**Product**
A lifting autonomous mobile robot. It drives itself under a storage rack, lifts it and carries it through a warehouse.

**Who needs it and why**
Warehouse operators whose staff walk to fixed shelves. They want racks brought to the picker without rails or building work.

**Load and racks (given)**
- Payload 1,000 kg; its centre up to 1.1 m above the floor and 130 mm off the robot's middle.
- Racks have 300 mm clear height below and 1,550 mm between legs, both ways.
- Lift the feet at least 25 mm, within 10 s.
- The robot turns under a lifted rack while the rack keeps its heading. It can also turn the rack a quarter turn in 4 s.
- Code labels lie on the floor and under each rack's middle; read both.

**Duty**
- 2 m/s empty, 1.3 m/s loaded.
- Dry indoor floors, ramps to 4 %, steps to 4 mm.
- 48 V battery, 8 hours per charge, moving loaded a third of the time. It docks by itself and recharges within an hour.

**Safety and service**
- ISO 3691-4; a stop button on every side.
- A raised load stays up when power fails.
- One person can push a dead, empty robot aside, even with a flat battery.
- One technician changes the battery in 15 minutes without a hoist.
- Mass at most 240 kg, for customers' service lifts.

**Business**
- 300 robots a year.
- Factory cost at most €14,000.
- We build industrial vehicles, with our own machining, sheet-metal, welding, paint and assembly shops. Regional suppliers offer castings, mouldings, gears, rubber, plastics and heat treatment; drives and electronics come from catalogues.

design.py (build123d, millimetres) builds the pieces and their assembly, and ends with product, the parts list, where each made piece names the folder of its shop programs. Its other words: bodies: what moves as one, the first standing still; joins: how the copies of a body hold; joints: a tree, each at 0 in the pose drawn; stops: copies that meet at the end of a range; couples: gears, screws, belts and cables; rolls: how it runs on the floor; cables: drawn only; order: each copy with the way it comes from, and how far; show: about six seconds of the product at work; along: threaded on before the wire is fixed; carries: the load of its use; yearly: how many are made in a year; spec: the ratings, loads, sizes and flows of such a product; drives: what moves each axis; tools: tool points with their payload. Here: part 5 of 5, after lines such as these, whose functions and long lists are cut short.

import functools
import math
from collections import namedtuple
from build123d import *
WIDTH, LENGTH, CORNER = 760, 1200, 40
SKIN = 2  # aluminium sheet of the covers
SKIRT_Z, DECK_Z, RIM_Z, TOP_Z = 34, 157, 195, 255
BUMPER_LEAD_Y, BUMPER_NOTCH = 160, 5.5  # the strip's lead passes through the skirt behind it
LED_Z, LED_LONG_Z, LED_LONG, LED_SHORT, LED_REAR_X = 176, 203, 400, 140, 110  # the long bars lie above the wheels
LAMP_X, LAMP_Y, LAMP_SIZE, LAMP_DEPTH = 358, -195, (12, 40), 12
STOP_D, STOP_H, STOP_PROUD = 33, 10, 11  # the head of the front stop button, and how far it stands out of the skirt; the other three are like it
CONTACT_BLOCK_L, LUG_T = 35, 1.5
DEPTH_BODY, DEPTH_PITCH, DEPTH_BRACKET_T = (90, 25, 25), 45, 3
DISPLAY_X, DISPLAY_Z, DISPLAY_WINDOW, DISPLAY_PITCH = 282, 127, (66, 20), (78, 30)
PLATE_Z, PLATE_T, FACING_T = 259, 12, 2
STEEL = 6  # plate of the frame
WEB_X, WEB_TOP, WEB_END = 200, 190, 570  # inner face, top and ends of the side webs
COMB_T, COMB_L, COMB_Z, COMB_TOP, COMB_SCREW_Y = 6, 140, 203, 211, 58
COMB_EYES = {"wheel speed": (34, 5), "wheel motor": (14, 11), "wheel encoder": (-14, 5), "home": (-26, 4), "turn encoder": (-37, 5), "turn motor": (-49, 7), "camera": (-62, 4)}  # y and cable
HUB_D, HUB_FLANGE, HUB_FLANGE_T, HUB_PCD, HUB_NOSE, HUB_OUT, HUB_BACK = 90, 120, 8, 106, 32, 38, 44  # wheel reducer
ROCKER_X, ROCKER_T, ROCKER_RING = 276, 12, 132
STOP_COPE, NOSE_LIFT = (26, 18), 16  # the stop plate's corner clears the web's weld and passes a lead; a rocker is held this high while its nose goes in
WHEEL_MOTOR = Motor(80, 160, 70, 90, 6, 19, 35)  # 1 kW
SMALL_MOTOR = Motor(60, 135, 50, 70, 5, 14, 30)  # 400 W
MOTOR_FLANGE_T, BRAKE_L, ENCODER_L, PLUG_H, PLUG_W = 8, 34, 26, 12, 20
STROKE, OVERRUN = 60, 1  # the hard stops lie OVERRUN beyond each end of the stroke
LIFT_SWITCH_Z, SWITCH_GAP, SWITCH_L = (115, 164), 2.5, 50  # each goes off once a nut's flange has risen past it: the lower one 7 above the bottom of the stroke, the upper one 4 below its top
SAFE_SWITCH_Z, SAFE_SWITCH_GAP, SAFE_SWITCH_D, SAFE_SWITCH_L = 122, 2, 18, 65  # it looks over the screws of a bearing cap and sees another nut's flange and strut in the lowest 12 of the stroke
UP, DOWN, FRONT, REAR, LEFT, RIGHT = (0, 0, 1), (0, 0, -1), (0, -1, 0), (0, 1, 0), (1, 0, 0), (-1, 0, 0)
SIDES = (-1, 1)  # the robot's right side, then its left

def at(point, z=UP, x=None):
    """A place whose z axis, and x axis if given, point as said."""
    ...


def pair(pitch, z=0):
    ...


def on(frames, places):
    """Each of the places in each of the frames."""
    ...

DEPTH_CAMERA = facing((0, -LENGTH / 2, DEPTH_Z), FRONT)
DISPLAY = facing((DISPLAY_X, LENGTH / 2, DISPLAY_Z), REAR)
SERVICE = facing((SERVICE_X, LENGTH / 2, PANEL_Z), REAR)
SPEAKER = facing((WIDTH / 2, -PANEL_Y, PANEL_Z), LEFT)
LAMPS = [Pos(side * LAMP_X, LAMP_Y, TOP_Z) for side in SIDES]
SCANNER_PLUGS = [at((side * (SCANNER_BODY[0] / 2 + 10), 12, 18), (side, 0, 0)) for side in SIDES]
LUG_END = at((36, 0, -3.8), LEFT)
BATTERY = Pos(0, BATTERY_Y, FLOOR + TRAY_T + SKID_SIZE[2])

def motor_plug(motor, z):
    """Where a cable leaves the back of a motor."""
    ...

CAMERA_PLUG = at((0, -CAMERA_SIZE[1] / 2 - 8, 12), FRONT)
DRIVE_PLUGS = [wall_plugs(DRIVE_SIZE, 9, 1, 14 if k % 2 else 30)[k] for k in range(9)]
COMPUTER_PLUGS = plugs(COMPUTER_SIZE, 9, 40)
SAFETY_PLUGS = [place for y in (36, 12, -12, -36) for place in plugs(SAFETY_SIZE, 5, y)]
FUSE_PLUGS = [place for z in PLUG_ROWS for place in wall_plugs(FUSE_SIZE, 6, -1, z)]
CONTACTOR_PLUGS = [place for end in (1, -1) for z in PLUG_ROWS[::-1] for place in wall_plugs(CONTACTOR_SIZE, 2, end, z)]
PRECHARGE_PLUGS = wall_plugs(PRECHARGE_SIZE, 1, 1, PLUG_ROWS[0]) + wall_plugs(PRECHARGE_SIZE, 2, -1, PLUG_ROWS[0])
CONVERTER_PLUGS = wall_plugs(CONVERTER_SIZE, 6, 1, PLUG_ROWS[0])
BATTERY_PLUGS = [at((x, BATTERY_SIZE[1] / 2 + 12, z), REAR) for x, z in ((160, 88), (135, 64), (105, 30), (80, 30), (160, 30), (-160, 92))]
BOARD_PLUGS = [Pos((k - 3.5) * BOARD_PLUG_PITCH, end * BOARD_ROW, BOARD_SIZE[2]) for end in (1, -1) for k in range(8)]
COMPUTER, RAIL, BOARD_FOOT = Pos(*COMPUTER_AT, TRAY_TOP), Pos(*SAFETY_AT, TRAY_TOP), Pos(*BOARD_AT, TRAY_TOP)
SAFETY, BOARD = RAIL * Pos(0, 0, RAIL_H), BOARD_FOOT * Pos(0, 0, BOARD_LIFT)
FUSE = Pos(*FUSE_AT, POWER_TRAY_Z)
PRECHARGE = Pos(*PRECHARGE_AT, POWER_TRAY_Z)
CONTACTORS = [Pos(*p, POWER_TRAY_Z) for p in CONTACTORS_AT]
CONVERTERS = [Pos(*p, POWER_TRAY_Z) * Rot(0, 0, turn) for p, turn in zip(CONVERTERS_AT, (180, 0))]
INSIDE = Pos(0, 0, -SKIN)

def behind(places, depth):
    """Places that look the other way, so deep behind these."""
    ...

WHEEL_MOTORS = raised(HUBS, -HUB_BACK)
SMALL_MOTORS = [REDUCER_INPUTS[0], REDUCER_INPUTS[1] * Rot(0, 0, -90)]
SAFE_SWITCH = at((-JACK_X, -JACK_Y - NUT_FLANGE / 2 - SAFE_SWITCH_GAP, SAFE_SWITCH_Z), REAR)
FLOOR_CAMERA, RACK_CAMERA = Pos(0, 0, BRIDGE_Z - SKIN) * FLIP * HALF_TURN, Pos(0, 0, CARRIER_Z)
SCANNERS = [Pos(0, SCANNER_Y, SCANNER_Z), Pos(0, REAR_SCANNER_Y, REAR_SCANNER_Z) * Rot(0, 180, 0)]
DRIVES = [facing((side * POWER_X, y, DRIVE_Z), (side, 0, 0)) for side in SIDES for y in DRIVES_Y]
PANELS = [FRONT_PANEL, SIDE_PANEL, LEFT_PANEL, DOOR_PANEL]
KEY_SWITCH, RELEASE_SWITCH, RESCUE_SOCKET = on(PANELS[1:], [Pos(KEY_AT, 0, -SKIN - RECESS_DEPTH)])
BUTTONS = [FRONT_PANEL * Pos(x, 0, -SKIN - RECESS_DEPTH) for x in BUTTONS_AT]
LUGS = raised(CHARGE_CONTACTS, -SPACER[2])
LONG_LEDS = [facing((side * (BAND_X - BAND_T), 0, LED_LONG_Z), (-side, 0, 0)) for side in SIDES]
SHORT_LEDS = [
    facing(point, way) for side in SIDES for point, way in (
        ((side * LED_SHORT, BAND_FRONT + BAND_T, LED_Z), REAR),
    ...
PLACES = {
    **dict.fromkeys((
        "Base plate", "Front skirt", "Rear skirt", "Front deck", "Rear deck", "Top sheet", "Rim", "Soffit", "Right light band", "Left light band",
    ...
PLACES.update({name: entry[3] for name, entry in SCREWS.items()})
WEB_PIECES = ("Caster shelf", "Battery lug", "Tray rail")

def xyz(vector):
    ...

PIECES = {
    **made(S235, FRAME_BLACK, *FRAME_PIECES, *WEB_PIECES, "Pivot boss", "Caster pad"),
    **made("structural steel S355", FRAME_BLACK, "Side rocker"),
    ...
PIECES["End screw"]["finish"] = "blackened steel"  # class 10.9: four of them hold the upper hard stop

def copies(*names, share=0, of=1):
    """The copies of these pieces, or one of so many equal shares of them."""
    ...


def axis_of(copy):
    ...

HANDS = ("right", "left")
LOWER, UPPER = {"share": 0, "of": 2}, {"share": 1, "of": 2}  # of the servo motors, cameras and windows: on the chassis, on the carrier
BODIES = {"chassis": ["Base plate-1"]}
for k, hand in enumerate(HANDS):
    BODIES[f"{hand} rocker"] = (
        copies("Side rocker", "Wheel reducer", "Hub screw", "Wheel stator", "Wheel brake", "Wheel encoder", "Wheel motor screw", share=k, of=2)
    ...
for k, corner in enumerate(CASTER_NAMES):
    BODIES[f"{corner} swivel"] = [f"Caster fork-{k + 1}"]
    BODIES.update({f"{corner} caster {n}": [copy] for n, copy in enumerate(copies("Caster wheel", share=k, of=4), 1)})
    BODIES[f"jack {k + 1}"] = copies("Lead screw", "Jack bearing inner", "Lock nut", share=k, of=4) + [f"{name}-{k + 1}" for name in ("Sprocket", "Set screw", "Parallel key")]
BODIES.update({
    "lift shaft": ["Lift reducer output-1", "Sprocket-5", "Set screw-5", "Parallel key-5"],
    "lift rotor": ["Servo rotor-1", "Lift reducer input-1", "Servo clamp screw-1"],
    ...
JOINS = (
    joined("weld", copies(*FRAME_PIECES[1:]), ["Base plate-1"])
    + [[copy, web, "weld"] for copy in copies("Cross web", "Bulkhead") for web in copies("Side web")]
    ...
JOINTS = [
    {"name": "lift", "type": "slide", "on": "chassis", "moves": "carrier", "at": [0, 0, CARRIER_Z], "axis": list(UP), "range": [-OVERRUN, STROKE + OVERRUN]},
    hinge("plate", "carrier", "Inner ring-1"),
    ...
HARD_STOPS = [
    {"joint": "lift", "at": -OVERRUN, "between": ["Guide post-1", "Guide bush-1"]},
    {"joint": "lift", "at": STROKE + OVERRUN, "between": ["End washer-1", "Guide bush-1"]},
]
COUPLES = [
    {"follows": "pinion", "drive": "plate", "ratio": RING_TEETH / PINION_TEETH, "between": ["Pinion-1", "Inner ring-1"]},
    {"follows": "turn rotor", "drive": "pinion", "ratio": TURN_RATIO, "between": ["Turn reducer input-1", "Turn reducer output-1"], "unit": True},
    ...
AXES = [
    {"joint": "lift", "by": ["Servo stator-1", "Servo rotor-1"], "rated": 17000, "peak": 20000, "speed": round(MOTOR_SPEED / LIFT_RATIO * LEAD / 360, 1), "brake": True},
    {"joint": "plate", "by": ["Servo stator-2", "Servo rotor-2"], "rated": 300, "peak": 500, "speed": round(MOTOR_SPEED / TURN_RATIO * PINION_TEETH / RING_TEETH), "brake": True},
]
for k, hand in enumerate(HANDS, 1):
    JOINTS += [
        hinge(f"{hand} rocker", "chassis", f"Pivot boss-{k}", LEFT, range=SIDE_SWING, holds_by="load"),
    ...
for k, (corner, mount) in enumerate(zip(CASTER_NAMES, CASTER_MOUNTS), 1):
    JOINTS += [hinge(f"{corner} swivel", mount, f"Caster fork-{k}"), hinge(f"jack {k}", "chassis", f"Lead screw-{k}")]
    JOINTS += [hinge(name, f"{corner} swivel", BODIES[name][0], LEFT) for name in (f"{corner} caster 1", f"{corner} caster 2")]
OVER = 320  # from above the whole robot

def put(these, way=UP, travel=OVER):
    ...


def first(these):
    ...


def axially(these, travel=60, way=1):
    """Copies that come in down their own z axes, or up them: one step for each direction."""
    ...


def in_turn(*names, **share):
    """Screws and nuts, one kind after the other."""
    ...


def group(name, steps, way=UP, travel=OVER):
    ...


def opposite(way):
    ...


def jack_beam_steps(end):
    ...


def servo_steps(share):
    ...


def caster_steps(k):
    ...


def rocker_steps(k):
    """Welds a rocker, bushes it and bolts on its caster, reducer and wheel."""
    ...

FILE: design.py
def drive_steps(k):
    """A rocker is lowered a little behind its place, pushed forward until its nose is between the jaws, and set down."""
    name = f"{HANDS[k]} drive"
    return [{"group": name, "steps": rocker_steps(k)}, {"put": [f"@{name}"], "path": [[0, 0, NOSE_LIFT], [0, STEEL + 2, 0], [0, 0, OVER]]}]


def wheel_motor_steps(k):
    """A motor is lowered between the side webs and pushed out through the window on to its reducer; its screws follow along its corners."""
    mine, inward = {"share": k, "of": 2}, ROCKER_X - ROCKER_T / 2 - HUB_BACK + WHEEL_MOTOR.reach - WEB_X + 2
    motor = copies("Wheel stator", "Wheel rotor", "Wheel brake", "Wheel encoder", **mine)
    ways = ((motor, inward), (copies("Wheel motor screw", **mine), WHEEL_MOTOR.length + 20))
    return [{"put": these, "path": [[-SIDES[k] * travel, 0, 0], [0, 0, OVER]]} for these, travel in ways] + in_turn("Wheel clamp screw", **mine)


def control_steps(parts, nut, block=None):
    """A control goes in from outside; its nut and contact block follow from behind."""
    out = axis_of(parts[0])
    return put(parts, out, 70) + put([nut], opposite(out), 50) + (put([block], opposite(out), 30) if block else [])


def panel_steps(k):
    """Screws a recess on and fits its stop button."""
    mine = {"share": k, "of": len(PANELS)}
    return in_turn("Recess screw", **mine) + control_steps(copies("Stop body", "Stop head", **mine), f"Panel nut-{k + 1}", f"Contact block-{k + 1}")


FRAME_STEPS = (
    first(["Base plate-1"]) + put(copies("Side web")) + put(copies("Beam seat", *WEB_PIECES)) + put(copies("Cross web", "Bulkhead", "Gusset")) + put(copies("Stop plate"))
    + put(copies("Pivot lug", "Skirt post", "Wheel post", "Door post")) + put(["Door sill-1"])
    + put(copies("Buffer", "Dowel", "Diamond pin")) + in_turn("Camera window", "Window screw", **LOWER) + in_turn("Chain guide", "Chain guide screw")
    + axially(copies("Grommet"), 20) + put(["Battery floor-1"]) + in_turn("Battery skid", "Skid screw")
)
# Each beam is located by a dowel and a diamond pin and screwed down for good; the four nuts are set to one height before the chain goes on.
LIFT_STEPS = (
    group("front jack beam", jack_beam_steps(0)) + group("rear jack beam", jack_beam_steps(1)) + in_turn("Beam screw")
    + group("lift drive", (
        first(["Lift bracket-1"]) + put(copies("Lift reducer", "Lift reducer output", "Lift reducer input"), UP, 60) + in_turn("Lift reducer screw")
        + axially(["Parallel key-5"], 6) + put(["Sprocket-5"], DOWN, 60) + axially(["Set screw-5"], 20) + servo_steps(LOWER)
    )) + in_turn("Lift bracket screw", "Idler spacer")
    + group("idler", first(["Idler pin-1"]) + put(copies("Idler race", "Idler sprocket"), DOWN, 30) + put(["Circlip-1"], DOWN, 20) + in_turn("Idler arm", "Idler screw"))
    + in_turn("Idler washer", "Arm screw") + [{"put": ["Chain-1"], "in_place": "threaded"}]
)
CHASSIS_STEPS = (
    drive_steps(0) + drive_steps(1) + axially(copies("Pivot pin"), 90) + in_turn("Keeper screw")
    + wheel_motor_steps(0) + wheel_motor_steps(1) + caster_steps(2) + caster_steps(3) + put(copies("Wheel arch")) + in_turn("Arch screw")
    + group("floor camera", first(["Camera bridge-1"]) + put(["Code camera-1"], DOWN, 130) + in_turn("Camera screw", **LOWER)) + in_turn("Bridge screw")
    + put(copies("Tie angle")) + in_turn("Tie screw") + put(["Cable comb-1"], LEFT, 30) + put(["Cable comb-2"], RIGHT, 30) + in_turn("Comb screw")
)
ELECTRIC_STEPS = (
    in_turn("Servo drive", "Drive screw")
    + group("front tray", (
        first(["Front tray-1"]) + in_turn("Front clinch nut", "Board clinch nut", "Rail") + put(copies("Computer", "Aerial"), UP, 60) + in_turn("Front unit screw")
        + put(["Safety controller-1"], RIGHT, 70) + in_turn("Board standoff", "Controller board", "Board screw")
    )) + in_turn("Front tray screw")
    + put(["Switch nut-2", "Switch nut-4"], RIGHT, 30) + put(copies("Inductive switch")[:2], FRONT, 32) + put(["Switch nut-1", "Switch nut-3"], FRONT, 30)
    + put(["Safe switch nut-2"], LEFT, 30) + put(["Safe switch-1"], FRONT, 32) + put(["Safe switch nut-1"], FRONT, 45)
    + group("front scanner", first(["Scanner bracket-1"]) + put(copies("Scanner body", "Scanner head", **LOWER), UP, 30) + in_turn("Scanner screw", **LOWER)) + in_turn("Scanner bracket screw")
)

TURNTABLE_STEPS = (
    group("carrier", (
        first(["Carrier-1"]) + put(copies("Turn reducer", "Turn reducer output", "Turn reducer input"), DOWN, 60) + in_turn("Turn reducer screw") + servo_steps(UPPER)
        + axially(["Pinion key-1"], 8) + in_turn("Pinion", "Pinion washer", "Pinion screw")
        + group("guard", first(["Guard-1"]) + put(copies("Guard lug"), DOWN, 40), DOWN, 140) + in_turn("Guard screw")
        + put(["Inductive switch-3"], UP, 60) + axially(copies("Switch nut")[4:]) + in_turn("Cover standoff")
        + group("rack camera", first(["Camera strap-1"]) + put(["Code camera-2"], UP, 30) + in_turn("Camera screw", **UPPER), DOWN, 120) + in_turn("Strap screw")
    ))
    + in_turn("Strut screw", "Guide washer", "Guide screw") + put(copies("Outer ring", "Inner ring"), UP, 60) + in_turn("Ring screw")
)
# For service: the fuses lie behind their hatch, and the battery with its plugs behind its door; the chain's idler and the threads for the eye bolts lie under the centre cover.
COVER_STEPS = (
    put(copies("Cover post")) + in_turn("Post screw")
    + group("front cover", (
        first(["Front skirt-1"]) + put(["Front deck-1"], UP, 30) + put(copies("Front recess", "Square hatch"), REAR, 60) + in_turn("Square hatch screw") + panel_steps(0)
        + control_steps(["Reset button-1", "Reset cap-1"], "Button nut-1") + control_steps(["Start button-1", "Start cap-1"], "Button nut-2")
        + put(["Speaker-1"], RIGHT, 60) + in_turn("Speaker screw", "Speaker nut")
    ))
    + group("rear cover", (
        first(["Rear skirt-1"]) + put(["Rear deck-1"], UP, 30) + axially(["Side recess-1", "Side recess-2"], way=-1) + panel_steps(1) + panel_steps(2)
        + control_steps(["Key switch-1", "Key-1"], "Panel nut-5", "Contact block-5") + control_steps(["Release switch-1", "Release knob-1"], "Panel nut-6", "Contact block-6")
        + control_steps(["Service socket-1"], "Panel nut-8") + put(copies("Display", "Display screen"), FRONT, 60) + in_turn("Display screw")
    ))
    + in_turn("Skirt screw") + put(["Wheel hatch-1"], RIGHT, 30) + put(["Wheel hatch-2"], LEFT, 30) + in_turn("Wheel hatch screw")
    + [step for name in ("Rub strip", "Bumper switch") for copy, way in zip(copies(name), (FRONT, REAR)) for step in put([copy], way, LENGTH / 2)]
    + [step for k, hand in enumerate(HANDS) for step in group(f"{hand} band", first([f"{hand.title()} light band-1"]) + in_turn("Long LED bar", "Short LED bar", share=k, of=2))]
    + in_turn("Band screw")
    + group("power tray", (
        first(["Power tray-1"]) + in_turn("Power clinch nut") + put(copies("Fuse block", "Contactor", "Precharge unit", "Converter 24 V", "Converter 12 V"), UP, 60)
        + group("rear scanner", first(["Rear scanner bracket-1"]) + put(copies("Scanner body", "Scanner head", **UPPER), DOWN, 60) + in_turn("Scanner screw", **UPPER), UP, 60)
        + in_turn("Power unit screw")
    )) + in_turn("Power tray screw")
    + group("upper cover", (
        first(["Top sheet-1"]) + put(["Rim-1"], DOWN, 80) + put(["Soffit-1"], DOWN, 30) + put(copies("Marker lamp"), DOWN, 80) + axially(copies("Rim clinch nut"), 20)
        + [{"group": "depth camera", "steps": first(["Depth bracket-1"]) + put(copies("Depth camera", "Depth lenses"), FRONT, 30) + in_turn("Depth camera screw")}]
        + [{"put": ["@depth camera"], "path": [[0, 240, 0], [0, 0, -80]]}] + in_turn("Depth bracket screw")
    )) + in_turn("Top screw", "Fuse hatch", "Fuse hatch screw")
    + group("centre cover", first(["Centre cover-1"]) + put(["Camera window-2"], DOWN, 30) + put(["Window ring-1"], DOWN, 30) + in_turn("Window screw", **UPPER)) + in_turn("Centre screw")
    + put(["Load plate-1"], UP, 60) + in_turn("Plate screw") + put(["Plate facing-1"], UP, 30)
    + put(["Battery-1"], REAR, 380) + in_turn("Battery screw")
    + group("door", (
        first(["Battery door-1"]) + put(["Side recess-3"], FRONT, 60) + panel_steps(3) + control_steps(["Rescue socket-1"], "Panel nut-7")
        + group("charge block", first(["Charge block-1"]) + in_turn("Charge contact", "Contact screw") + put(copies("Contact spacer"), FRONT, 30) + put(copies("Cable lug"), FRONT, 30) + in_turn("Contact nut"), FRONT, 60)
        + in_turn("Charge block screw")
    ), REAR, 80) + in_turn("Door screw")
)


# Harness
RED, BLUE, MOTOR_LEAD, SIGNAL, SAFE, DATA = "red rubber", "blue rubber", "orange rubber", "grey rubber", "yellow rubber", "green rubber"
BEND = 3.2  # least radius of a cable, in diameters


def leg(d, start, end=None, way="", body="chassis"):
    """A cable's points on one body. The way is a row of straight moves: "y545" goes along y to 545, "y" until it is level with the end, and "y+x" does two at once."""
    spots = [start.position]
    for move in way.split():
        spot = list(spots[-1])
        for word in move.split("+"):
            axis = "xyz".index(word[0])
            spot[axis] = float(word[1:]) if word[1:] else list(end.position)[axis]
        spots.append(Vector(spot))
    headings = [(b - a).normalized() for a, b in zip(spots, spots[1:])]
    points = [(spots[0], start.z_axis.direction)]
    for corner, a, b in zip(spots[1:], headings, headings[1:]):
        points += [(corner - a * BEND * d, a), (corner + b * BEND * d, b)]
    return [[body, xyz(point), xyz(heading)] for point, heading in points + list(zip(spots[-1:], headings[-1:]))]


def cable(d, finish, start, end, way, *moving):
    """A cable on the chassis; it may begin on a moving body (plug, way, body) and hang free from there to its start in a comb."""
    before = leg(d, moving[0], None, *moving[1:]) + leg(d, start * Pos(0, 0, -2 * COMB_T)) if moving else []
    return {"d": d, "finish": finish, "through": before + leg(d, start, end, way)}


def comb_eye(side, name):
    return at((side * WEB_X, COMB_EYES[name][0], COMB_Z), (side, 0, 0))


def motor_plugs(place, motor):
    """The plug for power and brake, and that of the encoder."""
    return [place * motor_plug(motor, z) for z in (ENCODER_L + BRAKE_L / 2, ENCODER_L / 2)]


def led_ends(place, length):
    """Both ends of a bar, the one nearer to the front and the middle first."""
    return sorted(on([place], pair(length - 12, 7)), key=lambda end: (round(end.position.Y), abs(end.position.X)))


battery, fuses, precharge = on([BATTERY], BATTERY_PLUGS), on([FUSE], FUSE_PLUGS), on([PRECHARGE], PRECHARGE_PLUGS)
first_contactor, second_contactor = [on([place], CONTACTOR_PLUGS) for place in CONTACTORS]
volts_24, volts_12 = [on([place], CONVERTER_PLUGS) for place in CONVERTERS]
right_drive, turn_drive, left_drive, lift_drive = [sorted(on([place], DRIVE_PLUGS), key=lambda plug: -plug.position.Y) for place in DRIVES]
right_motor, left_motor = [motor_plugs(place, WHEEL_MOTOR) for place in WHEEL_MOTORS]
right_encoder, left_encoder = [sorted(on([motor[1]], pair(PLUG_W / 2)), key=lambda plug: plug.position.Y) for motor in (right_motor, left_motor)]
lift_motor, turn_motor = [motor_plugs(place, SMALL_MOTOR) for place in SMALL_MOTORS]
computer, safety, board = on([COMPUTER], COMPUTER_PLUGS), on([SAFETY], SAFETY_PLUGS), on([BOARD], BOARD_PLUGS)
front_scanner, rear_scanner = [on([place], SCANNER_PLUGS) for place in SCANNERS]
lugs, buttons, lamps = on(LUGS, [LUG_END]), behind(BUTTONS, 26), behind(LAMPS, LAMP_DEPTH)
blocks = on(PLACES["Contact block"], [at((5, 19, 8 - CONTACT_BLOCK_L), REAR)])
release = on([RELEASE_SWITCH], [at((-5, 19, 8 - CONTACT_BLOCK_L), REAR), at((-5, 0, -CONTACT_BLOCK_L), DOWN)])
switches = behind(PLACES["Inductive switch"], SWITCH_L)
safe_switch, = behind([SAFE_SWITCH], SAFE_SWITCH_L)
bumpers = [at((-end * WIDTH / 2, end * BUMPER_LEAD_Y, SKIRT_Z + BUMPER_NOTCH / 2), (end, 0, 0)) for end in SIDES]
service, rescue = behind([SERVICE, RESCUE_SOCKET], 24)
display = DISPLAY * at((-DISPLAY_PITCH[0] / 2 - 5, 0, -SKIN - 8), RIGHT)
speaker, depth_camera = behind([SPEAKER * INSIDE], 32) + behind([DEPTH_CAMERA * Pos(38, 0, -SKIN)], DEPTH_BODY[2])
right_leds, left_leds = [[led_ends(SHORT_LEDS[3 * k], LED_SHORT), led_ends(LONG_LEDS[k], LED_LONG), led_ends(SHORT_LEDS[3 * k + 1], LED_SHORT), led_ends(SHORT_LEDS[3 * k + 2], LED_SHORT)] for k in (0, 1)]

# Supply rails
#   48 V: battery, 40 Ah, 200 A peak, turned on and off by the key switch, and charged at 50 A through the rear contacts, which its own charge switch keeps dead.
#     Main fuse of 70 A and two contactors in series, in 10 mm2; then a fuse for each drive: 50 A and 6 mm2 to a wheel's, 20 A and 2.5 mm2 to the lift's and the plate's.
#     To switch on, the second contactor closes without current, the precharge unit fills the drives' 4 mF through 22 ohm (2.2 A, 0.3 s), and only then the first one closes.
#   24 V, 8 A: converter behind a fuse of 10 A, ahead of the contactors. Logic, encoders and brakes of the drives, which so keep their positions through every stop;
#     safety controller, scanners, contactor coils, controller board with its switches, lamps and LED bars.
#   12 V, 8 A: converter behind a fuse of 5 A. Computer, which feeds the three cameras with 5 V.
# Drives (30 A, 75 A peak): each has one cable to its motor and brake and one to its encoder. Wheel motors draw 25 A and 63 A peak through 4 mm2, the lift and turn motors 11 A and 27 A through 1.5 mm2.
# Stop circuit, in two channels through the safety controller
#   A scanner's field: the motors brake the robot to a watched standstill. Contactors stay in and brakes open, and it goes on by itself 2 s after the field is free.
#   The four stop buttons and the bumpers: the motors brake first (safe stop 1); then torque and contactors drop and the brakes close, until the reset button is pressed.
#     The reset is taken with a field occupied, and the robot then waits until it is free. The brakes stop a moving robot only when the supply fails.
#   The wheels' encoders give the safety controller speed and direction. It sets the fields of both scanners by these, and stops the robot above their speeds:
#     loaded 1.5 m/s, 0.25 m/s2 in a curve, braked at 0.8 m/s2 in 1.4 m, field 2 m; empty 2.2 m/s, braked at 1.5 m/s2, field 2.2 m; 0.3 m/s with narrow fields under a rack and at the dock.
#     The last 100 before a rack or the dock is crept at 0.05 m/s. The bumpers only back the scanners up: they report a touch, and cannot cushion one.
#     The dock's sprung contacts stand on a tongue that reaches past the rear stop button and the bumper.
#   The safe switch tells the safety controller on two outputs that the lift is down, and only then do the empty limits hold. The robot carries with the lift raised;
#     a broken lead or a failed test leaves it the loaded limits.
# Brake release: the switch in the left side takes the drives' torque away and opens both wheel brakes, so that one person can push the robot.
#   With a dead battery, 24 V from outside goes in at the rescue socket; it opens the brakes too. The jacks lock themselves, and a rack is then taken off by a fork lift.
# Controller board: CAN to the drives, battery and computer; inputs for three proximity switches and the start button; outputs for LED bars, lamps, display and loudspeaker.
#   Its plugs are JST, one kind for each pin-out: VH 2 for the inlet, XH 3 for the 24 V inputs, XH 2 for the 24 V lights, PH 3 for CAN, PH 4 for the display, PH 2 for the loudspeaker.
#   Both lift switches are on with the lift down, the upper one alone on the way, and neither at the top; a broken lead of the upper one reads as the top. The drive ends the stroke by its encoder.
# The harness runs outside the side webs, clear of chain, guard and the battery's way, tied to the holes in webs, tie angles and wheel arches; ties and edge strips are not drawn
# The leads to the battery and its door unplug behind the door. There is no fan: the drives sit on the steel webs, over openings in the base plate.
CABLES = [
    cable(7, RED, lugs[0], battery[2], "z138.5 x z y"),  # charging, plus
    cable(7, BLUE, lugs[1], battery[3], "z138.5 x30+y572 x z y"),  # charging, minus
    cable(7, RED, battery[0], fuses[11], "y568 x310 z y470 x y"),  # battery, plus
    cable(7, BLUE, battery[1], fuses[5], "y568 x324 z y470 x y"),  # battery, minus
    cable(7, RED, fuses[6], first_contactor[1], "y500 x y"),  # main fuse to the first contactor
    cable(7, RED, first_contactor[5], second_contactor[4], "y348 x y"),  # first to second contactor
    cable(7, RED, second_contactor[1], fuses[7], "y"),  # second contactor to the branch fuses
    cable(11, RED, fuses[8], right_drive[2], "y328 x-310 y z162 x z"),  # 48 V to the right wheel's drive, two cores of 6 mm2
    cable(11, RED, fuses[10], left_drive[2], "y228 x310 y z162 x z"),  # 48 V to the left wheel's drive, two cores of 6 mm2
    cable(7, RED, fuses[9], turn_drive[0], "y310 x-247 z174 y-220 y+x z"),  # 48 V to the turn drive, two cores of 2.5 mm2
    cable(7, RED, fuses[4], lift_drive[0], "y470 y390+x247+z174 y-220 y+x z"),  # 48 V to the lift drive, two cores of 2.5 mm2
    cable(4, RED, precharge[0], first_contactor[2], "y444 x y"),  # precharge, across the first contactor
    cable(4, RED, precharge[2], first_contactor[6], "y356 x y"),
    cable(11, MOTOR_LEAD, comb_eye(-1, "wheel motor"), right_drive[0], "x y z", right_motor[0], "", "right rocker"),  # right wheel motor and brake
    cable(5, SIGNAL, comb_eye(-1, "wheel encoder"), right_drive[3], "x z168 y z", right_encoder[0], "", "right rocker"),  # its encoder
    cable(5, SAFE, comb_eye(-1, "wheel speed"), safety[0], "x-256 z170 y z203 x z", right_encoder[1], "", "right rocker"),  # its speed and direction, to the safety controller
    cable(11, MOTOR_LEAD, comb_eye(1, "wheel motor"), left_drive[0], "x y z", left_motor[0], "", "left rocker"),  # left wheel motor and brake
    cable(5, SIGNAL, comb_eye(1, "wheel encoder"), left_drive[3], "x z168 y z", left_encoder[0], "", "left rocker"),  # its encoder
    cable(5, SAFE, comb_eye(1, "wheel speed"), safety[4], "x228 z168 y x z", left_encoder[1], "", "left rocker"),  # its speed and direction, to the safety controller
    cable(7, MOTOR_LEAD, lift_motor[0], lift_drive[2], "z206 x260 y-50 y-110+z178 y-250 y+x z"),  # lift motor and brake
    cable(5, SIGNAL, lift_motor[1], lift_drive[3], "z200 y120 x z40 y-260 z148 y z"),  # its encoder
    cable(7, MOTOR_LEAD, comb_eye(-1, "turn motor"), turn_drive[2], "x-224 y-100 y-155+z177 y-250 y+x z", turn_motor[0], "y-48 x-60", "carrier"),  # turn motor and brake
    cable(5, SIGNAL, comb_eye(-1, "turn encoder"), turn_drive[3], "x-226 z168 y-250 y+x z", turn_motor[1], "y-37 x-60", "carrier"),  # its encoder
    cable(5, SAFE, right_drive[8], turn_drive[1], "z144 y+x z"),  # 24 V, CAN and safe stop on to the turn drive
    cable(5, SAFE, left_drive[8], lift_drive[1], "z144 y+x z"),  # 24 V, CAN and safe stop on to the lift drive
    cable(5, RED, fuses[1], volts_24[0], "y452 x-48 y312 x y"),  # 48 V to the 24 V converter, two cores
    cable(5, RED, fuses[0], volts_12[5], "y496 x y"),  # 48 V to the 12 V converter, two cores
    cable(5, RED, volts_24[1], safety[2], "y300 z246 x-319 y260 y200+z230 y x z"),  # 24 V to the safety controller
    cable(4, RED, volts_24[2], board[0], "y304 z240 x-264 y140 z176 y-328 z144 x y z"),  # 24 V to the board
    cable(4, RED, volts_24[5], right_drive[6], "y316 z248 x-330.5 y290 y230+z230 y z190 x z"),  # 24 V to the logic and brakes of the right drives
    cable(4, RED, volts_24[3], left_drive[6], "y316 z242 x319 y290 y230+z230 y z190 x z"),  # 24 V to the logic and brakes of the left drives
    cable(4, RED, rescue, volts_24[4], "y540 z68 x-196 z148 x-224 y304 z x y"),  # rescue socket to the 24 V rail
    cable(5, RED, volts_12[0], computer[8], "y496 z248 x325 y440 y380+z230 y z176 x z"),  # 12 V to the computer
    cable(4, SAFE, safety[1], first_contactor[7], "z182 y-332 x268 y296 z x y"),  # coil and mirror contact
    cable(4, SAFE, safety[3], second_contactor[7], "z174 x212 y-132 x240 y304 z x y"),  # coil and mirror contact
    cable(4, SAFE, safety[6], precharge[1], "z148 x-212 y-120 x-240 z176 y296 z x y"),  # precharge relay's coil and contact
    cable(4, SAFE, safety[5], right_drive[4], "z140 x-264 y x z"),  # safe stop, right
    cable(4, SAFE, safety[9], left_drive[4], "z196 x y z"),  # safe stop, left
    cable(4, SAFE, blocks[0], safety[15], "z148 x-80 y x z"),  # front stop button
    cable(4, SAFE, blocks[1], safety[10], "z168 x-244 y-308 x y z"),  # right stop button
    cable(4, SAFE, blocks[2], safety[14], "z168 x244 y z140 x z"),  # left stop button
    cable(4, SAFE, blocks[3], safety[11], "z140 x-220 y120 z182 x-248 y x z"),  # rear stop button
    cable(4, SIGNAL, blocks[4], battery[5], "z x-360 y564 x y"),  # key switch to the battery's on-off input
    cable(4, SAFE, blocks[5], safety[13], "z156 x212 y x z"),  # brake release: its 24 V, and its state
    cable(4, SAFE, release[0], left_drive[7], "z230 y z200 x z"),  # brake release, left wheel
    cable(4, SAFE, release[1], right_drive[7], "x292 z248 x-335.5 y380 y320+z230 y z162 x z"),  # brake release, right wheel
    cable(4, SAFE, bumpers[0], safety[19], "x256 z140 y x z"),  # front bumper
    cable(4, SAFE, bumpers[1], safety[12], "x-220 y-150 x-248 y-312 z162 x y z"),  # rear bumper
    cable(5, SAFE, front_scanner[0], safety[17], "x-96 z92 x-60 z148 y-404 x y z"),  # front scanner's supply, choice of field and stop outputs
    cable(5, DATA, front_scanner[1], computer[5], "x72 z72 x z108 y z"),  # its data
    cable(5, SAFE, rear_scanner[1], safety[7], "x-72 y476 x-212 y228 z156 y x z"),  # rear scanner's supply, choice of field and stop outputs
    cable(5, DATA, rear_scanner[0], computer[7], "x72 y428 x252 z182 y-120 x212 y x z"),  # its data
    cable(4, DATA, safety[8], computer[0], "z160 y-352 x y z"),  # safety controller's state
    cable(4, DATA, depth_camera, computer[1], "y-556 x12 y-364 z166 y x z"),  # depth camera
    cable(4, DATA, FLOOR_CAMERA * CAMERA_PLUG, computer[3], "y-240 x z132 y z"),  # floor camera
    cable(4, DATA, comb_eye(-1, "camera"), computer[2], "x-213 z172 y x z", RACK_CAMERA * CAMERA_PLUG, "y-62 z165 x-60", "carrier"),  # rack camera
    cable(5, DATA, service, computer[4], "y556 x-325 z230 y x z"),  # service socket
    cable(4, DATA, board[7], computer[6], "z104 y-272 x y z"),  # CAN to the computer
    cable(4, DATA, board[1], right_drive[5], "z60 y-260 z194 x z168 y z"),  # CAN to the right drives
    cable(4, DATA, board[6], left_drive[5], "z60 y-332 z140 x248 y x z"),  # CAN to the left drives
    cable(4, DATA, board[2], battery[4], "z60 y-256 x196 z240 x336 y-228 y-170+z230 y564 z x y"),  # CAN to the battery
    cable(4, SIGNAL, switches[0], board[5], "y-288 z88 y-260 x y z"),  # lift, lower switch
    cable(4, SIGNAL, switches[1], board[4], "y-292 z124 y-264 x y z"),  # lift, upper switch
    cable(4, SAFE, safe_switch, safety[18], "y-336 z156 x y z"),  # lift safely down: supply and both outputs
    cable(4, SIGNAL, comb_eye(-1, "home"), board[3], "x-213.5 z167.5 y x z", switches[2], "z160 x-40 y-26 x-60", "carrier"),  # plate's home switch
    cable(4, SAFE, buttons[0], safety[16], "y-538 z68 x-112 z108 y-410 x z140 y z"),  # reset button
    cable(4, SIGNAL, buttons[1], board[11], "y-532 x z148 y z"),  # start button
    cable(4, SIGNAL, board[12], display, "z162 x212 y-136 x341 z230 y564 z y x"),  # display
    cable(4, SIGNAL, board[13], speaker, "z140 y-420 x212 y z x"),  # loudspeaker
    cable(4, SIGNAL, board[8], lamps[0], "z144 x-256 z218 y x z"),  # right marker lamp
    cable(4, SIGNAL, board[15], lamps[1], "z156 x256 z222 y x z"),  # left marker lamp
    cable(4, SIGNAL, board[9], right_leds[0][0], "z60 y-344 x z y"),  # right LED bars, from one to the next
    cable(4, SIGNAL, right_leds[0][1], right_leds[1][0], "y-356 z x-341 y x"),
    cable(4, SIGNAL, right_leds[1][1], right_leds[2][0], "x-340 y z x"),
    cable(4, SIGNAL, right_leds[2][1], right_leds[3][1], "x-330 y452 x y"),
    cable(4, SIGNAL, board[14], left_leds[0][0], "z144 y-336 x z y"),  # left LED bars, from one to the next
    cable(4, SIGNAL, left_leds[0][1], left_leds[1][0], "y-356 z x341 y x"),
    cable(4, SIGNAL, left_leds[1][1], left_leds[2][0], "x340 y z x"),
    cable(4, SIGNAL, left_leds[2][1], left_leds[3][1], "x330 y452 x y"),
]

PAYLOAD = 1000  # kg
product = {
    "name": "Lifting autonomous mobile robot, 1000 kg",
    "yearly": 300,
    "pieces": PIECES,
    "bodies": BODIES,
    "joins": JOINS,
    "joints": JOINTS,
    "stops": HARD_STOPS,
    "couples": COUPLES,
    "drives": AXES,
    "tools": [{"on": "Plate facing-1", "at": [0, 0, PLATE_Z + PLATE_T + FACING_T], "payload_kg": PAYLOAD}],
    "rolls": {  # straight ahead; it also steers and turns on the spot by the difference of its wheels
        "along": list(FRONT),
        "wheels": [[f"{hand} wheel", f"Wheel tread-{k}"] for k, hand in enumerate(HANDS, 1)] + [[name, *parts] for name, parts in BODIES.items() if " caster " in name],
    },
    "carries": [{"on": ["Plate facing-1"], "newtons": round(9.81 * PAYLOAD)}],
    "cables": CABLES,
    "order": FRAME_STEPS + LIFT_STEPS + CHASSIS_STEPS + ELECTRIC_STEPS + TURNTABLE_STEPS + COVER_STEPS,
    "show": [
        {"light": True, "seconds": 0.4},
        {"move": {"roll": 500}, "seconds": 1.2},
        {"move": {"lift": STROKE}, "seconds": 1.3},
        {"move": {"plate": 180}, "seconds": 1.6},
        {"move": {"roll": 0}, "seconds": 1.2},
        {"move": {"lift": 0}, "seconds": 1},
    ],
    "spec": {"size": [LENGTH + 2 * STOP_PROUD, WIDTH + 2 * STOP_PROUD, PLATE_Z + PLATE_T + FACING_T], "grams": 190000, "volts": 48, "run_hours": 8},
}
